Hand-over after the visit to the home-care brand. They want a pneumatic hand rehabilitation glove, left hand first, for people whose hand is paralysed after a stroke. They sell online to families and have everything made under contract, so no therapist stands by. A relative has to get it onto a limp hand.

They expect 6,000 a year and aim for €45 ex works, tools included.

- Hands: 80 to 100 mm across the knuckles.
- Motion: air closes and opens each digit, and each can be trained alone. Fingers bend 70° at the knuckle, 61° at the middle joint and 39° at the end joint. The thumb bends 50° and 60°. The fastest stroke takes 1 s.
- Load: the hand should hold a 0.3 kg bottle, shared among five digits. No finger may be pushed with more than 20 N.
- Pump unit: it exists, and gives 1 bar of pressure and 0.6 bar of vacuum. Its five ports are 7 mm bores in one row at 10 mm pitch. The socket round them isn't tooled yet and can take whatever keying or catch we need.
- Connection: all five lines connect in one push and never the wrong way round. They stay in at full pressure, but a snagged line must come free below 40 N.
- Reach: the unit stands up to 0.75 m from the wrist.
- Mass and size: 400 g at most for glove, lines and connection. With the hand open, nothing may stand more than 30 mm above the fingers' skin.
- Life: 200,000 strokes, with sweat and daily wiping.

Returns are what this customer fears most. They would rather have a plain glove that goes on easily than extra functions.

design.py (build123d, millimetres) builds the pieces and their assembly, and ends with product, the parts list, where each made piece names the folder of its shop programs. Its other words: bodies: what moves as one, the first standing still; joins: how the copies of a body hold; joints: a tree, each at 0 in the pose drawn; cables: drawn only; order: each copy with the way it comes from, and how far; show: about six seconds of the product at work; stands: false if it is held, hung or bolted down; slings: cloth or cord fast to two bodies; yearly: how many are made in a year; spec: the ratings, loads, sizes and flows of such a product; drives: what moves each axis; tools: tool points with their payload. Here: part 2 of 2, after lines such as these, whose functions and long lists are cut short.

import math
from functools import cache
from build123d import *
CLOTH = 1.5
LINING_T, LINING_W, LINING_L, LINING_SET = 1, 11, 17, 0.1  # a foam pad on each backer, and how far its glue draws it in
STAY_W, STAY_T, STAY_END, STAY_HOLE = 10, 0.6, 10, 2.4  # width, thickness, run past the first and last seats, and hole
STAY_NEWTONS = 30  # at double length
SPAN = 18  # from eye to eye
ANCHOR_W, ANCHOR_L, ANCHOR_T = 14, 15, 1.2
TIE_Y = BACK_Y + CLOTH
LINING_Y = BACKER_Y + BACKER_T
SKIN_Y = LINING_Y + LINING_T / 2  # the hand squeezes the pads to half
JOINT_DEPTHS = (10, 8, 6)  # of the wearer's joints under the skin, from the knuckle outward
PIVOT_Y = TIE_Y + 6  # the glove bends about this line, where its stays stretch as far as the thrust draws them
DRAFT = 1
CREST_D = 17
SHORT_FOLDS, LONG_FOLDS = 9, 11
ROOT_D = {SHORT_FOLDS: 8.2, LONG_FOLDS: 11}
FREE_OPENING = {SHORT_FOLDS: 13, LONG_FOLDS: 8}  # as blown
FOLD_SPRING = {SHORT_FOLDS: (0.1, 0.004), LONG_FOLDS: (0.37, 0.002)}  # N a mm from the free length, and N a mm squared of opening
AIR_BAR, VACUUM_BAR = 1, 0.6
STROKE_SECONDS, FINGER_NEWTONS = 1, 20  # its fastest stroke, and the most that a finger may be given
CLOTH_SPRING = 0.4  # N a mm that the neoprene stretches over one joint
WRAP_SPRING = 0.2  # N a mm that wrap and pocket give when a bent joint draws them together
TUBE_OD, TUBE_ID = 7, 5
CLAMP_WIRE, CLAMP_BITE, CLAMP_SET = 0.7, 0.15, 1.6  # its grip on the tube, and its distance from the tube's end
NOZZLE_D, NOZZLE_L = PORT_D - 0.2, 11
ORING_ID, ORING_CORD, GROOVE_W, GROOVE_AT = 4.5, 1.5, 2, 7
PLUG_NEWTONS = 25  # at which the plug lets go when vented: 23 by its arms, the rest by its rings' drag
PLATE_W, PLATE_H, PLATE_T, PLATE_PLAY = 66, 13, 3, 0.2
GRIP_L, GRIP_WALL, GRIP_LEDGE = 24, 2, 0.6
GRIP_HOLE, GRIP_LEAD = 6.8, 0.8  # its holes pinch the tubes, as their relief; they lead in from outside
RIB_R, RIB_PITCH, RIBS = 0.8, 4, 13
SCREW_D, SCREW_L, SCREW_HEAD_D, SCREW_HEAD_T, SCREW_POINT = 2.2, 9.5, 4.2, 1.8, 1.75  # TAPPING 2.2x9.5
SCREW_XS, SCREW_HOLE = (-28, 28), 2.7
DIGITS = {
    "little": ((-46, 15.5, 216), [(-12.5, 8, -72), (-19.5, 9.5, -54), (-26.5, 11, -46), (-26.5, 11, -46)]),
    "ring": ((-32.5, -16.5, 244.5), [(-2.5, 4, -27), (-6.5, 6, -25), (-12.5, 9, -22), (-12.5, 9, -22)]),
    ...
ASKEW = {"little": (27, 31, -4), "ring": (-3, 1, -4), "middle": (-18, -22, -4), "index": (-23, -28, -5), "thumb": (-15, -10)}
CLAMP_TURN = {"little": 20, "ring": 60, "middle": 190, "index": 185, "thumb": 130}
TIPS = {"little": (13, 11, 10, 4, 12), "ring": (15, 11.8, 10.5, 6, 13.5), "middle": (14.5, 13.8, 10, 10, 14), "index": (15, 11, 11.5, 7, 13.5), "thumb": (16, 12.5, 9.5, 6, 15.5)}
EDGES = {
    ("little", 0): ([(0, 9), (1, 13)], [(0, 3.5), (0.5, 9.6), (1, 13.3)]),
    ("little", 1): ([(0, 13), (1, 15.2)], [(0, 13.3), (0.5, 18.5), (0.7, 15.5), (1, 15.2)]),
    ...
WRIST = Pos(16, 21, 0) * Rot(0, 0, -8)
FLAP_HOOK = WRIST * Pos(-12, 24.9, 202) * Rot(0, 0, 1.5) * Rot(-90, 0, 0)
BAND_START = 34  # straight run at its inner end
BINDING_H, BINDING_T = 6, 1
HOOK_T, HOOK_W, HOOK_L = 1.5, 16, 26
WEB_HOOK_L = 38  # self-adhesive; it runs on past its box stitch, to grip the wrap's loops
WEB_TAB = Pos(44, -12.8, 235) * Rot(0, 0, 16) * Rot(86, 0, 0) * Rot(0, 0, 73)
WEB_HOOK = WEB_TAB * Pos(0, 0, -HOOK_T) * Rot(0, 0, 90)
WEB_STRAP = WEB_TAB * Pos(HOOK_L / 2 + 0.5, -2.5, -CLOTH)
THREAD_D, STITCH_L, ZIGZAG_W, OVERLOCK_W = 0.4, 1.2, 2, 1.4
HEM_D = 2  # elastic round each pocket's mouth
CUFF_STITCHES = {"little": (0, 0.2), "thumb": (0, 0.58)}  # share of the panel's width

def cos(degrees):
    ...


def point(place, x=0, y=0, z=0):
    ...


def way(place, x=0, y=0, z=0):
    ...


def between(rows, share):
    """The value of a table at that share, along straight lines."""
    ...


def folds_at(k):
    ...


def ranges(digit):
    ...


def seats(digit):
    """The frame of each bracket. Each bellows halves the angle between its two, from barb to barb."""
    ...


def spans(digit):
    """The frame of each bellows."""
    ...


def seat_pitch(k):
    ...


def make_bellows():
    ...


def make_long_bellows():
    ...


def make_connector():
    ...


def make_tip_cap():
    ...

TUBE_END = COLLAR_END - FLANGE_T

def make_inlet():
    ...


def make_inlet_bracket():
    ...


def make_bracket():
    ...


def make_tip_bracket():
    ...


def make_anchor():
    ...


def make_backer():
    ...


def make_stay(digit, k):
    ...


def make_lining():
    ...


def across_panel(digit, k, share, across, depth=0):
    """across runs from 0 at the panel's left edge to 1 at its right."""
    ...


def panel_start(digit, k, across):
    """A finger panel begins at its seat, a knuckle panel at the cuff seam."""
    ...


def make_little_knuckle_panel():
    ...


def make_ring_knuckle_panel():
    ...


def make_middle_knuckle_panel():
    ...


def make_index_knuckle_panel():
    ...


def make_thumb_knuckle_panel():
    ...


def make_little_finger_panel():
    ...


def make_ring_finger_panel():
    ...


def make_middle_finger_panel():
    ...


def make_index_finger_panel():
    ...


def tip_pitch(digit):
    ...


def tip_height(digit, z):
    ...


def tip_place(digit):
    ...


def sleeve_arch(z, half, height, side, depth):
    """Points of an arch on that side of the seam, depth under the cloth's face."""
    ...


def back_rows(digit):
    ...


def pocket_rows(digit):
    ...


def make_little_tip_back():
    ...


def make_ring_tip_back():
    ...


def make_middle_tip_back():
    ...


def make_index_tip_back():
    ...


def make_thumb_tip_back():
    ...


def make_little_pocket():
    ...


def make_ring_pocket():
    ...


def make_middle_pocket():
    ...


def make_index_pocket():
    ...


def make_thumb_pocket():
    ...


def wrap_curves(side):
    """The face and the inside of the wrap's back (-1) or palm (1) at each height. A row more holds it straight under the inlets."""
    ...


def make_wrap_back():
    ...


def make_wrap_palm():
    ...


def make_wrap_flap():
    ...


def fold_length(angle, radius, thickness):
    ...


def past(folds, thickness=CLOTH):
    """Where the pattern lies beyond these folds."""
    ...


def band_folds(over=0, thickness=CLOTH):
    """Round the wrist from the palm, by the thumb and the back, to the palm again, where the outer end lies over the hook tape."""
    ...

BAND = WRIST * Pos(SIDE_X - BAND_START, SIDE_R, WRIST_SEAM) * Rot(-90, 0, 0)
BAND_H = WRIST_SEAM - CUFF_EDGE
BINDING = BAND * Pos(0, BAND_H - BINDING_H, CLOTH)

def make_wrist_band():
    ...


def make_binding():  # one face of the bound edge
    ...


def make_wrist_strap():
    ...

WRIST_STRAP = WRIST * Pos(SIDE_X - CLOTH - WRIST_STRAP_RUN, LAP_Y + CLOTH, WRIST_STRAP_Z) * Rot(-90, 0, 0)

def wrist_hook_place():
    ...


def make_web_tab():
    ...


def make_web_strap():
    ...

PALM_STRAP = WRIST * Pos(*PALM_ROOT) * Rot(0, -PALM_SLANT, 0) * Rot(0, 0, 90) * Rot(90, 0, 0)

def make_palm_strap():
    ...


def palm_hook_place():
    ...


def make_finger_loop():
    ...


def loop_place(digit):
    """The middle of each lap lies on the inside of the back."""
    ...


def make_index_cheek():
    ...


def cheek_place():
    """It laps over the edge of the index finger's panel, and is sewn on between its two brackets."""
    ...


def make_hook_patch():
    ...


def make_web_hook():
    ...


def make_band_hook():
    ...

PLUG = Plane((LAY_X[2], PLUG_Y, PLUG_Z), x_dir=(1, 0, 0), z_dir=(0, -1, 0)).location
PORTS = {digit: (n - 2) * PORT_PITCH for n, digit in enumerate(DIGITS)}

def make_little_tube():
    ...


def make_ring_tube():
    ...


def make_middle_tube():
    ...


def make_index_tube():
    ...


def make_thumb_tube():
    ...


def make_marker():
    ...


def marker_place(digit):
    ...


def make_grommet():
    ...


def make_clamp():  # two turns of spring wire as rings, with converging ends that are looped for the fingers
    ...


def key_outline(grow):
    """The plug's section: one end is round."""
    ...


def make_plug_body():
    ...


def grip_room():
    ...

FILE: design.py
def make_plug_grip():
    room = grip_room()
    with BuildPart() as part:
        extrude(Pos(0, 0, PLATE_T) * key_outline(GRIP_WALL), amount=-GRIP_L, taper=DRAFT)
        fillet(part.edges().group_by(Axis.Z)[0], 1.5)
        for side in (-1, 1):
            with Locations(Pos(2, side * (PLATE_H / 2 + GRIP_WALL - 0.1), PLATE_T) * Rot(180 - side * DRAFT, 0, 0)):
                with GridLocations(RIB_PITCH, 1, RIBS, 1), Locations((0, 0, 0.02)):
                    Cone(RIB_R, RIB_R * 0.7, GRIP_L - 3, align=(Align.CENTER, Align.CENTER, Align.MIN))
        add(room, mode=Mode.SUBTRACT)
        with Locations(*[(x, 0, PLATE_T - GRIP_L) for x in PORTS.values()]):
            Cone(GRIP_HOLE / 2 + GRIP_LEAD, GRIP_HOLE / 2, GRIP_LEAD, align=(Align.CENTER, Align.CENTER, Align.MIN), mode=Mode.SUBTRACT)
    return part.part


def make_screw():
    with BuildPart() as part:
        with BuildSketch(Plane.XZ):
            head = [(SCREW_HEAD_D / 2, 0), (SCREW_HEAD_D / 2, 1), (SCREW_HEAD_D / 3, SCREW_HEAD_T), (0, SCREW_HEAD_T)]
            Polygon((0, -SCREW_L), (0.2, -SCREW_L), (SCREW_D / 2, SCREW_POINT - SCREW_L), (SCREW_D / 2, 0), *head, align=None)
        revolve(axis=Axis.Z)
        with BuildSketch(Plane.XY.offset(SCREW_HEAD_T)):
            Rectangle(SCREW_D, 0.5)
            Rectangle(0.5, SCREW_D)
        extrude(amount=-1, mode=Mode.SUBTRACT)
    return part.part


def make_o_ring():
    with BuildPart() as part:
        Torus((ORING_ID + ORING_CORD) / 2, ORING_CORD / 2)
    return part.part


# Where the copies of each repeated piece go, as (digit, seat or joint), in the order of their numbers
SEATS = [(digit, k) for digit in DIGITS for k in range(len(ranges(digit)) + 1)]
JOINTS = [(digit, k) for digit, k in SEATS if k < len(ranges(digit))]
INLETS = [(digit, 0) for digit in DIGITS]
MIDDLE = [(digit, k) for digit, k in JOINTS if k]
LAST = [(digit, len(ranges(digit))) for digit in DIGITS]
COPIES = {
    "Inlet bracket": INLETS, "Bracket": MIDDLE, "Tip bracket": LAST, "Anchor": SEATS, "Backer": SEATS, "Lining": SEATS,
    "Inlet": INLETS, "Grommet": INLETS, "Clamp": INLETS, "O-ring": INLETS, "Tip cap": LAST,
    "Connector": MIDDLE,
    "Bellows": [(digit, k) for digit, k in JOINTS if k < 2],
    "Long bellows": [(digit, k) for digit, k in JOINTS if k == 2],
    "Finger loop": [(digit, 2) for digit in ("middle", "index")],
}

if __name__ == "__main__":
    def seated(name, piece, shift=Location()):
        return [seats(digit)[k] * shift * piece for digit, k in COPIES[name]]

    hook_patch, marker, clamp, screw = make_hook_patch(), make_marker(), make_clamp(), make_screw()
    short_bellows, long_bellows, finger_loop, o_ring = make_bellows(), make_long_bellows(), make_finger_loop(), make_o_ring()
    assembly = Compound(children=[
        WRIST * make_wrap_back(),  # Wrap back-1
        WRIST * make_wrap_palm(),  # Wrap palm-1
        WRIST * make_wrap_flap(),  # Wrap flap-1
        BAND * make_wrist_band(),  # Wrist band-1
        BINDING * make_binding(),  # Binding-1
        BAND * Pos(BAND_START / 2, BAND_H / 2, CLOTH) * make_band_hook(),  # Band hook-1
        WRIST_STRAP * make_wrist_strap(),  # Wrist strap-1
        WEB_STRAP * make_web_strap(),  # Web strap-1
        WEB_TAB * make_web_tab(),  # Web tab-1
        PALM_STRAP * make_palm_strap(),  # Palm strap-1
        WEB_HOOK * Pos(0, (WEB_HOOK_L - HOOK_L) / 2) * make_web_hook(),  # Web hook-1
        wrist_hook_place() * hook_patch,  # Hook patch-1
        palm_hook_place() * hook_patch,  # Hook patch-2
        FLAP_HOOK * hook_patch,  # Hook patch-3
        seats("little")[0] * make_little_knuckle_panel(),  # Little knuckle panel-1
        seats("ring")[0] * make_ring_knuckle_panel(),  # Ring knuckle panel-1
        seats("middle")[0] * make_middle_knuckle_panel(),  # Middle knuckle panel-1
        seats("index")[0] * make_index_knuckle_panel(),  # Index knuckle panel-1
        seats("thumb")[0] * make_thumb_knuckle_panel(),  # Thumb knuckle panel-1
        seats("little")[1] * make_little_finger_panel(),  # Little finger panel-1
        seats("ring")[1] * make_ring_finger_panel(),  # Ring finger panel-1
        seats("middle")[1] * make_middle_finger_panel(),  # Middle finger panel-1
        seats("index")[1] * make_index_finger_panel(),  # Index finger panel-1
        tip_place("little") * make_little_tip_back(),  # Little tip back-1
        tip_place("ring") * make_ring_tip_back(),  # Ring tip back-1
        tip_place("middle") * make_middle_tip_back(),  # Middle tip back-1
        tip_place("index") * make_index_tip_back(),  # Index tip back-1
        tip_place("thumb") * make_thumb_tip_back(),  # Thumb tip back-1
        tip_place("little") * make_little_pocket(),  # Little pocket-1
        tip_place("ring") * make_ring_pocket(),  # Ring pocket-1
        tip_place("middle") * make_middle_pocket(),  # Middle pocket-1
        tip_place("index") * make_index_pocket(),  # Index pocket-1
        tip_place("thumb") * make_thumb_pocket(),  # Thumb pocket-1
        *seated("Inlet bracket", make_inlet_bracket()),  # Inlet bracket
        *seated("Bracket", make_bracket()),  # Bracket
        *seated("Tip bracket", make_tip_bracket()),  # Tip bracket
        *seated("Anchor", make_anchor()),  # Anchor
        *seated("Backer", make_backer()),  # Backer
        *seated("Lining", make_lining(), Pos(0, LINING_Y - LINING_SET, 0) * Rot(-90, 0, 0)),  # Lining
        *[loop_place(digit) * finger_loop for digit, _ in COPIES["Finger loop"]],  # Finger loop
        cheek_place() * make_index_cheek(),  # Index cheek-1
        make_stay("little", 0),  # Little knuckle stay-1
        make_stay("little", 1),  # Little finger stay-1
        make_stay("little", 2),  # Little tip stay-1
        make_stay("ring", 0),  # Ring knuckle stay-1
        make_stay("ring", 1),  # Ring finger stay-1
        make_stay("ring", 2),  # Ring tip stay-1
        make_stay("middle", 0),  # Middle knuckle stay-1
        make_stay("middle", 1),  # Middle finger stay-1
        make_stay("middle", 2),  # Middle tip stay-1
        make_stay("index", 0),  # Index knuckle stay-1
        make_stay("index", 1),  # Index finger stay-1
        make_stay("index", 2),  # Index tip stay-1
        make_stay("thumb", 0),  # Thumb knuckle stay-1
        make_stay("thumb", 1),  # Thumb tip stay-1
        *[spans(digit)[k] * short_bellows for digit, k in COPIES["Bellows"]],  # Bellows
        *[spans(digit)[k] * long_bellows for digit, k in COPIES["Long bellows"]],  # Long bellows
        *seated("Inlet", make_inlet()),  # Inlet
        *seated("Connector", make_connector()),  # Connector
        *seated("Tip cap", make_tip_cap(), Rot(180, 0, 0)),  # Tip cap
        *seated("Grommet", make_grommet(), Pos(0, 0, -SPAN / 2)),  # Grommet
        *[seats(digit)[0] * Pos(0, 0, TUBE_END - CLAMP_SET) * Rot(0, 0, CLAMP_TURN[digit]) * clamp for digit in DIGITS],  # Clamp
        make_little_tube(),  # Little tube-1
        make_ring_tube(),  # Ring tube-1
        make_middle_tube(),  # Middle tube-1
        make_index_tube(),  # Index tube-1
        make_thumb_tube(),  # Thumb tube-1
        marker_place("little") * marker,  # Little marker-1
        marker_place("ring") * marker,  # Ring marker-1
        marker_place("middle") * marker,  # Middle marker-1
        marker_place("index") * marker,  # Index marker-1
        marker_place("thumb") * marker,  # Thumb marker-1
        PLUG * make_plug_body(),  # Plug body-1
        PLUG * make_plug_grip(),  # Plug grip-1
        *[PLUG * Pos(x, 0, PLATE_T - GRIP_L) * Rot(180, 0, 0) * screw for x in SCREW_XS],  # Plug screw
        *[PLUG * Pos(x, 0, PLATE_T + GROOVE_AT) * o_ring for x in PORTS.values()],  # O-ring
    ])


# The product

BLUE, BLACK = "#1747c8 fabric", "#17181a fabric"
MARKER_COLOURS = {"little": "#d9c21e", "ring": "#1f8a70", "middle": "#26262c", "index": "#dcdce4", "thumb": "#d8352c"}
STAYS = {(digit, k): f"{digit.title()} {'tip' if (digit, k + 1) in LAST else ('knuckle', 'finger')[k]} stay" for digit, k in JOINTS}


def made(material, finish, *names, **more):
    return {name: {"folder": name.lower().replace(" ", "_"), "material": material, "finish": finish, **more} for name in names}


pieces = {
    **made("fabric", BLACK, "Wrap back", "Wrap palm", "Wrap flap", "Wrist band", "Binding", "Palm strap", "Finger loop", "Index cheek", "Hook patch", "Web hook", "Band hook"),
    **made("fabric", BLUE, "Web tab", "Web strap", "Wrist strap", *(f"{digit.title()} pocket" for digit in DIGITS)),
    **made("fabric", BLUE, *(f"{digit.title()} {('knuckle', 'finger')[k]} panel" for digit, k in EDGES), *(f"{digit.title()} tip back" for digit in DIGITS), flexible=True),
    **made("foam", "black foam", "Lining"),
    **made("stainless steel 304", "stainless steel", "Inlet bracket", "Bracket", "Tip bracket"),
    **made("ABS", "#08090c plastic", "Anchor", set=True),
    **made("ABS", "#08090c plastic", "Backer", "Plug body", "Plug grip"),
    **made("acetal (POM)", "#1b1b1e plastic", "Inlet", "Connector", "Tip cap"),
    **{f"{digit.title()} marker": {"folder": "marker", "material": "LDPE", "finish": f"{colour} plastic"} for digit, colour in MARKER_COLOURS.items()},
    **{f"{digit.title()} tube": {"bought": "polyurethane hose 7 x 5, by the metre", "material": "TPU", "finish": "#1c56d8 rubber", "tube": TUBE_OD} for digit in DIGITS},
    "Bellows": {"bought": f"blow-moulded TPU bellows {CREST_D} x {ROOT_D[SHORT_FOLDS]}, {SHORT_FOLDS} folds, 45 Shore D", "material": "TPU", "finish": "black rubber", "grams": 2},
    "Long bellows": {"bought": f"blow-moulded TPU bellows {CREST_D} x {ROOT_D[LONG_FOLDS]}, {LONG_FOLDS} folds, 45 Shore D", "material": "TPU", "finish": "black rubber", "grams": 1.9},
    **{name: {"bought": f"woven elastic tape {STAY_W} x {STAY_T}, {STAY_NEWTONS} N at double length, by the metre", "material": "fabric", "finish": BLACK, "flexible": True} for name in STAYS.values()},
    "Grommet": {"bought": "rubber grommet for a 12 mm hole, 12 x 6, 1.5 mm panel", "material": "rubber", "finish": "black rubber", "grams": 1, "flexible": True},
    "Clamp": {"bought": "spring wire hose clip for 7 mm hose", "material": "stainless spring steel 301", "finish": "stainless steel", "flexible": True},
    "Plug screw": {"bought": f"TAPPING {SCREW_D}x{SCREW_L}"},
    "O-ring": {"bought": f"ORING {ORING_ID}x{ORING_CORD}"},
}


def copy(name, digit, k=0):
    return f"{name}-{COPIES[name].index((digit, k)) + 1}"


def either(names, digit, k):
    return next(copy(name, digit, k) for name in names if (digit, k) in COPIES[name])


def bracket_at(digit, k):
    return either(("Inlet bracket", "Bracket", "Tip bracket"), digit, k)


def fitting_at(digit, k):
    return either(("Inlet", "Connector", "Tip cap"), digit, k)


def bellows_at(digit, k):
    return either(("Bellows", "Long bellows"), digit, k)


def own(digit, name):
    return f"{digit.title()} {name}-1"


def cloth_at(digit, k):
    return own(digit, "tip back" if (digit, k + 1) in LAST else ("knuckle panel", "finger panel")[k])


def stay_at(digit, k):
    return STAYS[digit, k] + "-1"


def link(digit, k):
    return f"{digit} {('first', 'second', 'third')[k - 1]} link" if k else "hand"


def axis_name(digit, k):
    return f"{digit} {list(ranges(digit))[k]}"


def xyz(vector):
    return [round(value, 4) for value in vector]


def put(names, direction, travel):
    return {"put": [names] if isinstance(names, str) else names, "from": xyz(Vector(direction).normalized()), "travel": travel}


def lever(k):
    return SKIN_Y + JOINT_DEPTHS[k]


def torque(digit, k, angle):
    """N m that the air leaves for the wearer's joint at that angle. Nothing holds the brackets along the finger, so the thrust
    works as a couple with the tie. A joint that bends further than the tie stretches also drags on wrap and pocket."""
    folds, square, under = folds_at(k), cos(ASKEW[digit][k]), lever(k) - TIE_Y
    turn, (linear, rising) = math.radians(angle) * square, FOLD_SPRING[folds]
    tie, stretch = CLOTH_SPRING + STAY_NEWTONS / (seat_pitch(k) - ANCHOR_L), 0
    for _ in range(20):
        opening = stretch + TIE_Y * turn
        thrust = AIR_BAR / 10 * math.pi * ((CREST_D + ROOT_D[folds]) / 4) ** 2 + linear * (FREE_OPENING[folds] - opening) - rising * opening**2
        drag = WRAP_SPRING * max(under * turn - stretch, 0)
        stretch = (thrust + drag) / tie
    return (thrust * TIE_Y - drag * under) * square / 1000


FINGERS = ("index", "middle", "ring", "little")
bodies = {"hand": []}
joints, slings, drives = [], [], []
joins = [[a + "-1", b + "-1", "sew"] for a, b in (
    ("Wrap back", "Wrap palm"), ("Wrap back", "Wrap flap"), ("Wrap back", "Wrist band"), ("Binding", "Wrist band"), ("Band hook", "Wrist band"),
    ("Wrist strap", "Wrist band"), ("Web strap", "Wrap palm"), ("Web tab", "Web strap"), ("Web hook", "Web tab"), ("Hook patch", "Wrist strap"), ("Palm strap", "Index knuckle panel"),
    ("Index cheek", "Index finger panel"))]
joins += [["Hook patch-2", "Palm strap-1", "sew"], ["Hook patch-3", "Wrap flap-1", "sew"]]
joins += [[cloth_at(a, 0), cloth_at(b, 0), "sew"] for a, b in zip(DIGITS, list(DIGITS)[1:])]

# Each hinge lies over a joint of the wearer's; wrap and pocket give the difference, 14 mm on a closed finger. The bellows pushes two
# brackets apart, and the stay ties their feet. Bellows, stay and cloth are fast to two links and stretch, so all are slings
# A drive's peak is its torque at a straight joint, and rated is its torque half closed. A digit's joints share one air line.
for digit, k in JOINTS:
    near, far, span, angle = link(digit, k), link(digit, k + 1), spans(digit)[k], list(ranges(digit).values())[k]
    bodies[far] = [bellows_at(digit, k), bracket_at(digit, k + 1), fitting_at(digit, k + 1), *(copy(name, digit, k + 1) for name in ("Anchor", "Backer", "Lining"))]
    bodies[near] += [cloth_at(digit, k), stay_at(digit, k)]
    hinge = span * Pos(0, PIVOT_Y, 0) * Rot(0, 0, ASKEW[digit][k])
    joints.append({"name": axis_name(digit, k), "type": "hinge", "on": near, "moves": far, "at": xyz(hinge.position), "axis": xyz(way(hinge, x=-1)), "range": [0, angle], "flexes": stay_at(digit, k)})
    drives.append({"joint": axis_name(digit, k), "by": [stay_at(digit, k), bellows_at(digit, k)], "rated": round(torque(digit, k, angle / 2), 2), "peak": round(torque(digit, k, 0), 2), "speed": angle / STROKE_SECONDS})
    slings += [[name, near, far] for name in (cloth_at(digit, k), stay_at(digit, k), bellows_at(digit, k))]
    joins += [[cloth_at(digit, k), cloth_at(digit, k - 1) if k else "Wrap back-1", "sew"], [stay_at(digit, k), cloth_at(digit, k), "sew"]]
    for n in (k, k + 1):
        joins += [[bellows_at(digit, k), fitting_at(digit, n), "press"], [bellows_at(digit, k), bracket_at(digit, n), "snap"]]
for seat in SEATS:
    joins += [[copy("Anchor", *seat), copy("Backer", *seat), "stake"], [copy("Lining", *seat), copy("Backer", *seat), "glue"]]
bodies[link("index", 1)].append("Index cheek-1")
for digit, k in COPIES["Finger loop"]:
    bodies[link(digit, k)].append(copy("Finger loop", digit, k))
    joins += [[copy("Finger loop", digit, k), cloth_at(digit, n), "sew"] for n in (k - 1, k)]
for digit, k in LAST:
    hose = own(digit, "tube")
    bodies[link(digit, k)].append(own(digit, "pocket"))
    joins += [[own(digit, "pocket"), own(digit, "tip back"), "sew"], [hose, copy("Inlet", digit), "press"], [hose, "Plug body-1", "press"], [hose, "Plug grip-1", "press"], [copy("Clamp", digit), hose, "clamp"]]
    joins += [[copy("Grommet", digit), hose, "press"], [copy("Grommet", digit), bracket_at(digit, 0), "snap"]]
    joins += [[copy("Inlet", digit), bellows_at(digit, 0), "snap"], [copy("Tip cap", digit, k), bellows_at(digit, k - 1), "snap"]]
    joins.append([own(digit, "marker"), hose, "press"])  # shrunk on


def chain_steps(digit):
    """A chain is pushed together wet, from its inlet outward. Each fitting enters through the far eye of its bracket, and each
    bellows is pushed by its closed folds, along the nose and through the eye, until its lip snaps in. Inlet and tip cap
    go in after their necks are in the eyes, under a hand press."""
    steps = []
    for k, seat in enumerate(seats(digit)):
        along, holder = way(seat, z=1), f"{digit} holder {k + 1}"
        pair = [{"put": [bracket_at(digit, k)]}, put(copy("Anchor", digit, k), way(seat, y=-1), 30)]
        steps += [{"group": holder, "steps": pair}, put("@" + holder, along, 30), put(fitting_at(digit, k), along, 40)] if k else pair
        if (digit, k) in JOINTS:
            steps.append(put(bellows_at(digit, k), way(spans(digit)[k], z=1), 30))
        if not k:
            steps.append(put(copy("Inlet", digit), -along, 40))
    return steps


def from_inside(name, digit, k):
    """Backers and pads come in by the open palm. The last of a digit passes down its pocket, and then goes up onto its studs."""
    seat = seats(digit)[k]
    if (digit, k) in LAST:
        return {"put": [copy(name, digit, k)], "path": [xyz(way(seat, y=5)), xyz(way(seat, z=-2 * tip_pitch(digit)))]}
    return put(copy(name, digit, k), way(seat, y=1), 12)


DOWN, UP = (0, 0, -1), (0, 0, 1)
# All the sewing is done first, while the glove is limp and holds nothing stiff.
order = [{"put": ["Wrap back-1"]}]
order += [put(cloth_at(digit, k), way(spans(digit)[k], y=-1) if k == 0 else way(spans(digit)[k], z=1), 70) for digit, k in JOINTS]
order += [put([stay_at(digit, k) for k in range(len(ranges(digit)))], way(spans(digit)[1], y=1), 25) for digit in DIGITS]
order += [put("Index cheek-1", way(cheek_place(), z=1), 10)]
order += [put(copy("Finger loop", digit, k), way(seats(digit)[k], y=1), 25) for digit, k in COPIES["Finger loop"]]
order += [put(own(digit, "pocket"), way(tip_place(digit), y=1), 25) for digit in DIGITS]
order += [
    put("Wrap palm-1", way(WRIST, y=1), 50),
    {"group": "flap", "steps": [{"put": ["Wrap flap-1"]}, put("Hook patch-3", way(FLAP_HOOK, z=-1), 10)]}, put("@flap", way(WRIST, y=1), 50),
    {"group": "cuff", "steps": [
        {"put": ["Wrist band-1"]}, put("Binding-1", DOWN, 20), put("Band hook-1", UP, 60),
        {"group": "wrist strap", "steps": [{"put": ["Wrist strap-1"]}, put("Hook patch-1", way(wrist_hook_place(), z=-1), 10)]}, put("@wrist strap", way(WRIST, 1, 1), 50)]},
    put("@cuff", DOWN, 40),
    {"group": "palm strap", "steps": [{"put": ["Palm strap-1"]}, put("Hook patch-2", way(palm_hook_place(), z=-1), 10)]}, put("@palm strap", way(WRIST, y=1), 90),
    put("Web strap-1", (0.3, 0.3, 1), 90),
    {"group": "web tab", "steps": [{"put": ["Web tab-1"]}, put("Web hook-1", way(WEB_TAB, z=-1), 10)]}, put("@web tab", way(WEB_TAB, z=1), 40),
]
# The chains are then staked on from inside, with the wrap open and each pocket drawn over the staking horn.
for digit in DIGITS:
    order += [{"group": digit + " chain", "steps": chain_steps(digit)}, put(f"@{digit} chain", way(spans(digit)[1], y=-1), 60)]
order += [from_inside(name, digit, k) for digit, k in SEATS[::-1] for name in ("Backer", "Lining")]
order += [{"group": "plug", "steps": [{"put": ["Plug body-1"]}, put([copy("O-ring", digit) for digit in DIGITS], way(PLUG, z=1), 15)]}]
# The grommet is pushed on the tube's wetted end. The tube passes the rear eye, takes its clip between the eyes and goes on its barb,
# and the grommet is snapped into the eye.
for digit in DIGITS:
    hose = own(digit, "tube")
    order += [{"put": [hose], "in_place": "threaded"}, *({"put": [name], "along": hose} for name in (copy("Clamp", digit), copy("Grommet", digit), own(digit, "marker")))]
# The grip is pushed onto the tubes' free ends, slides up to bare them, and comes back once they are on their barbs.
order += [put("Plug grip-1", way(PLUG, z=1), 40), put("@plug", way(PLUG, z=1), 40), put(["Plug screw-1", "Plug screw-2"], way(PLUG, z=-1), 15)]


def curl(share, *digits):
    """The joints of these digits at that share of their range: one air line moves all of a digit's joints together."""
    return {axis_name(digit, k): round(share * list(ranges(digit).values())[k], 1) for digit, k in JOINTS if digit in digits}


def thread(body, colour, points, d=THREAD_D):
    ways = [(b - a).normalized() for a, b in zip([points[0], *points], [*points[1:], points[-1]])]
    return {"d": d, "finish": colour + " fabric", "through": [[body, xyz(spot), xyz(along)] for spot, along in zip(points, ways)]}


def stitches(line, width=0):
    """Needle points along a line, given as a function of the share along it and the step aside."""
    length = sum((line((n + 1) / 20, 0) - line(n / 20, 0)).length for n in range(20))
    count = round(length / STITCH_L)
    return [line(n / count, width / 2 * (-1) ** n) for n in range(count + 1)]


def cuff_seam(digit):
    """It stops short of a bracket that stands on the seam."""
    first, last = CUFF_STITCHES.get(digit, (0, 1))

    def line(share, aside):
        across = first + (last - first) * share
        return across_panel(digit, 0, panel_start(digit, 0, across) + (aside + ZIGZAG_W / 4) / seat_pitch(0), across, -THREAD_D / 2)

    return stitches(line, ZIGZAG_W)


def wrist_seam():
    edge = Edge.make_spline([point(WRIST, *spot) for spot in wrap_curves(-1)[-1][0]])
    return stitches(lambda s, aside: edge @ s + (edge % s).cross(Vector(0, 0, THREAD_D)) + (0, 0, aside), ZIGZAG_W / 2)


def binding_seam():
    folds, end = band_folds(CLOTH, BINDING_T)

    def line(share, _):
        x, passed = BAND_START + (end - BAND_START) * share, []
        for middle, skew, angle, radius in folds:
            length = fold_length(angle, radius, BINDING_T)
            part = min(max((x - middle) / length + 0.5, 0), 1)
            passed.append((middle - length * (1 - part) / 2, skew, angle * part, radius))
        return point(BINDING * past(passed, BINDING_T), x, BINDING_T, BINDING_T + THREAD_D / 4)

    return stitches(line)


def overlock(digit):
    """Up one side of a sleeve end, round the fingertip and down the other."""
    widths = [row[:2] for row in back_rows(digit)]
    end, half = widths[-1]
    bend = math.pi * half / 2

    def line(share, aside):
        run = (2 * share - 1) * (end - TIPS[digit][3] + bend)
        z = end - max(abs(run) - bend, 0)
        *_, inner, edge = sleeve_arch(z, between(widths, z), tip_height(digit, z), -1, -THREAD_D / 3)
        spot = edge + (inner - edge).normalized() * (aside + OVERLOCK_W / 2)
        return point(tip_place(digit) * Pos(0, 0, z) * Rot(0, 90 * (min(max(run / bend, -1), 1) - 1), 0), spot.X, spot.Y)

    return stitches(line, OVERLOCK_W)


def hem(digit):
    z, half, depth = pocket_rows(digit)[0]
    return [point(tip_place(digit), *spot) for spot in sleeve_arch(z - HEM_D * 0.45, half, depth, 1, CLOTH / 2)[1:-1]]


def box_stitch(patch):
    edge = Wire.make_rect(HOOK_W - 1, HOOK_L - 1)
    return [point(patch, *edge @ (n / 64)) + way(patch, z=HOOK_T + CLOTH + THREAD_D / 4) for n in range(65)]


threads = [thread("hand", "#4f9be8", cuff_seam(digit)) for digit in DIGITS] + [thread("hand", "#4a4c50", seam) for seam in (wrist_seam(), binding_seam())]
threads += [thread(link(digit, k), "#3f86e6", overlock(digit)) for digit, k in LAST]
threads += [thread(link(digit, k), "#17181a", hem(digit), HEM_D) for digit, k in LAST]
threads += [thread("hand", "#10309a", box_stitch(patch)) for patch in (WEB_HOOK, wrist_hook_place())]

product = {
    "name": "Pneumatic hand rehabilitation glove",
    "yearly": 6000,
    "pieces": pieces,
    "bodies": bodies,
    "joins": joins,
    "joints": joints,
    "slings": slings,
    "drives": drives,
    "tools": [{"on": bracket_at(digit, k), "at": xyz(point(seats(digit)[k], y=lever(k - 1), z=TIPS[digit][2])), "payload_kg": 0.06} for digit, k in LAST],
    # Supply: air from the pump unit (its own case, left out), AIR_BAR to close the hand and VACUUM_BAR to open it, which gives
    # 0.18 N m at a straight knuckle. Its five valves each feed one port of the plug, one tube, and that digit's bellows in series.
    # The glove has no wires or sensors. Pulling the plug vents all five lines. The cords here are sewing threads and hems
    "cables": threads,
    "order": order,
    "show": [
        {"move": curl(1, *FINGERS), "seconds": 1.5},
        {"move": curl(0, *FINGERS), "seconds": 1.2},
        {"move": curl(0.51, "index") | curl(0.15, "thumb"), "seconds": 1},
        {"move": curl(0, "index") | curl(1, "thumb"), "seconds": 1},
        {"move": curl(0, "thumb") | curl(1, "middle", "ring", "little"), "seconds": 1},
        {"move": curl(0, *DIGITS), "seconds": 1},
    ],
    "stands": False,  # it is worn
    "spec": {
        "grams": 290,
        "loads": [
            {"in": bellows_at("middle", 0), "bar": AIR_BAR},
            {"on": copy("Inlet", "middle"), "newtons": PLUG_NEWTONS, "way": xyz(way(seats("middle")[0], z=-1)), "at": xyz(point(seats("middle")[0], z=TUBE_END))},  # a snagged tube
            *({"on": bracket_at(digit, k), "newtons": FINGER_NEWTONS, "way": xyz(way(seats(digit)[k], z=1)), "at": xyz(point(seats(digit)[k], z=-SPAN / 2))} for digit, k in LAST)],
        "flows": [{"of": "air", "bar": AIR_BAR, "in": xyz(point(PLUG, PORTS[digit], 0, PLATE_T + NOZZLE_L - 1)), "out": xyz(point(spans(digit)[-1])), "bore": 2.2} for digit in DIGITS],
    },
}
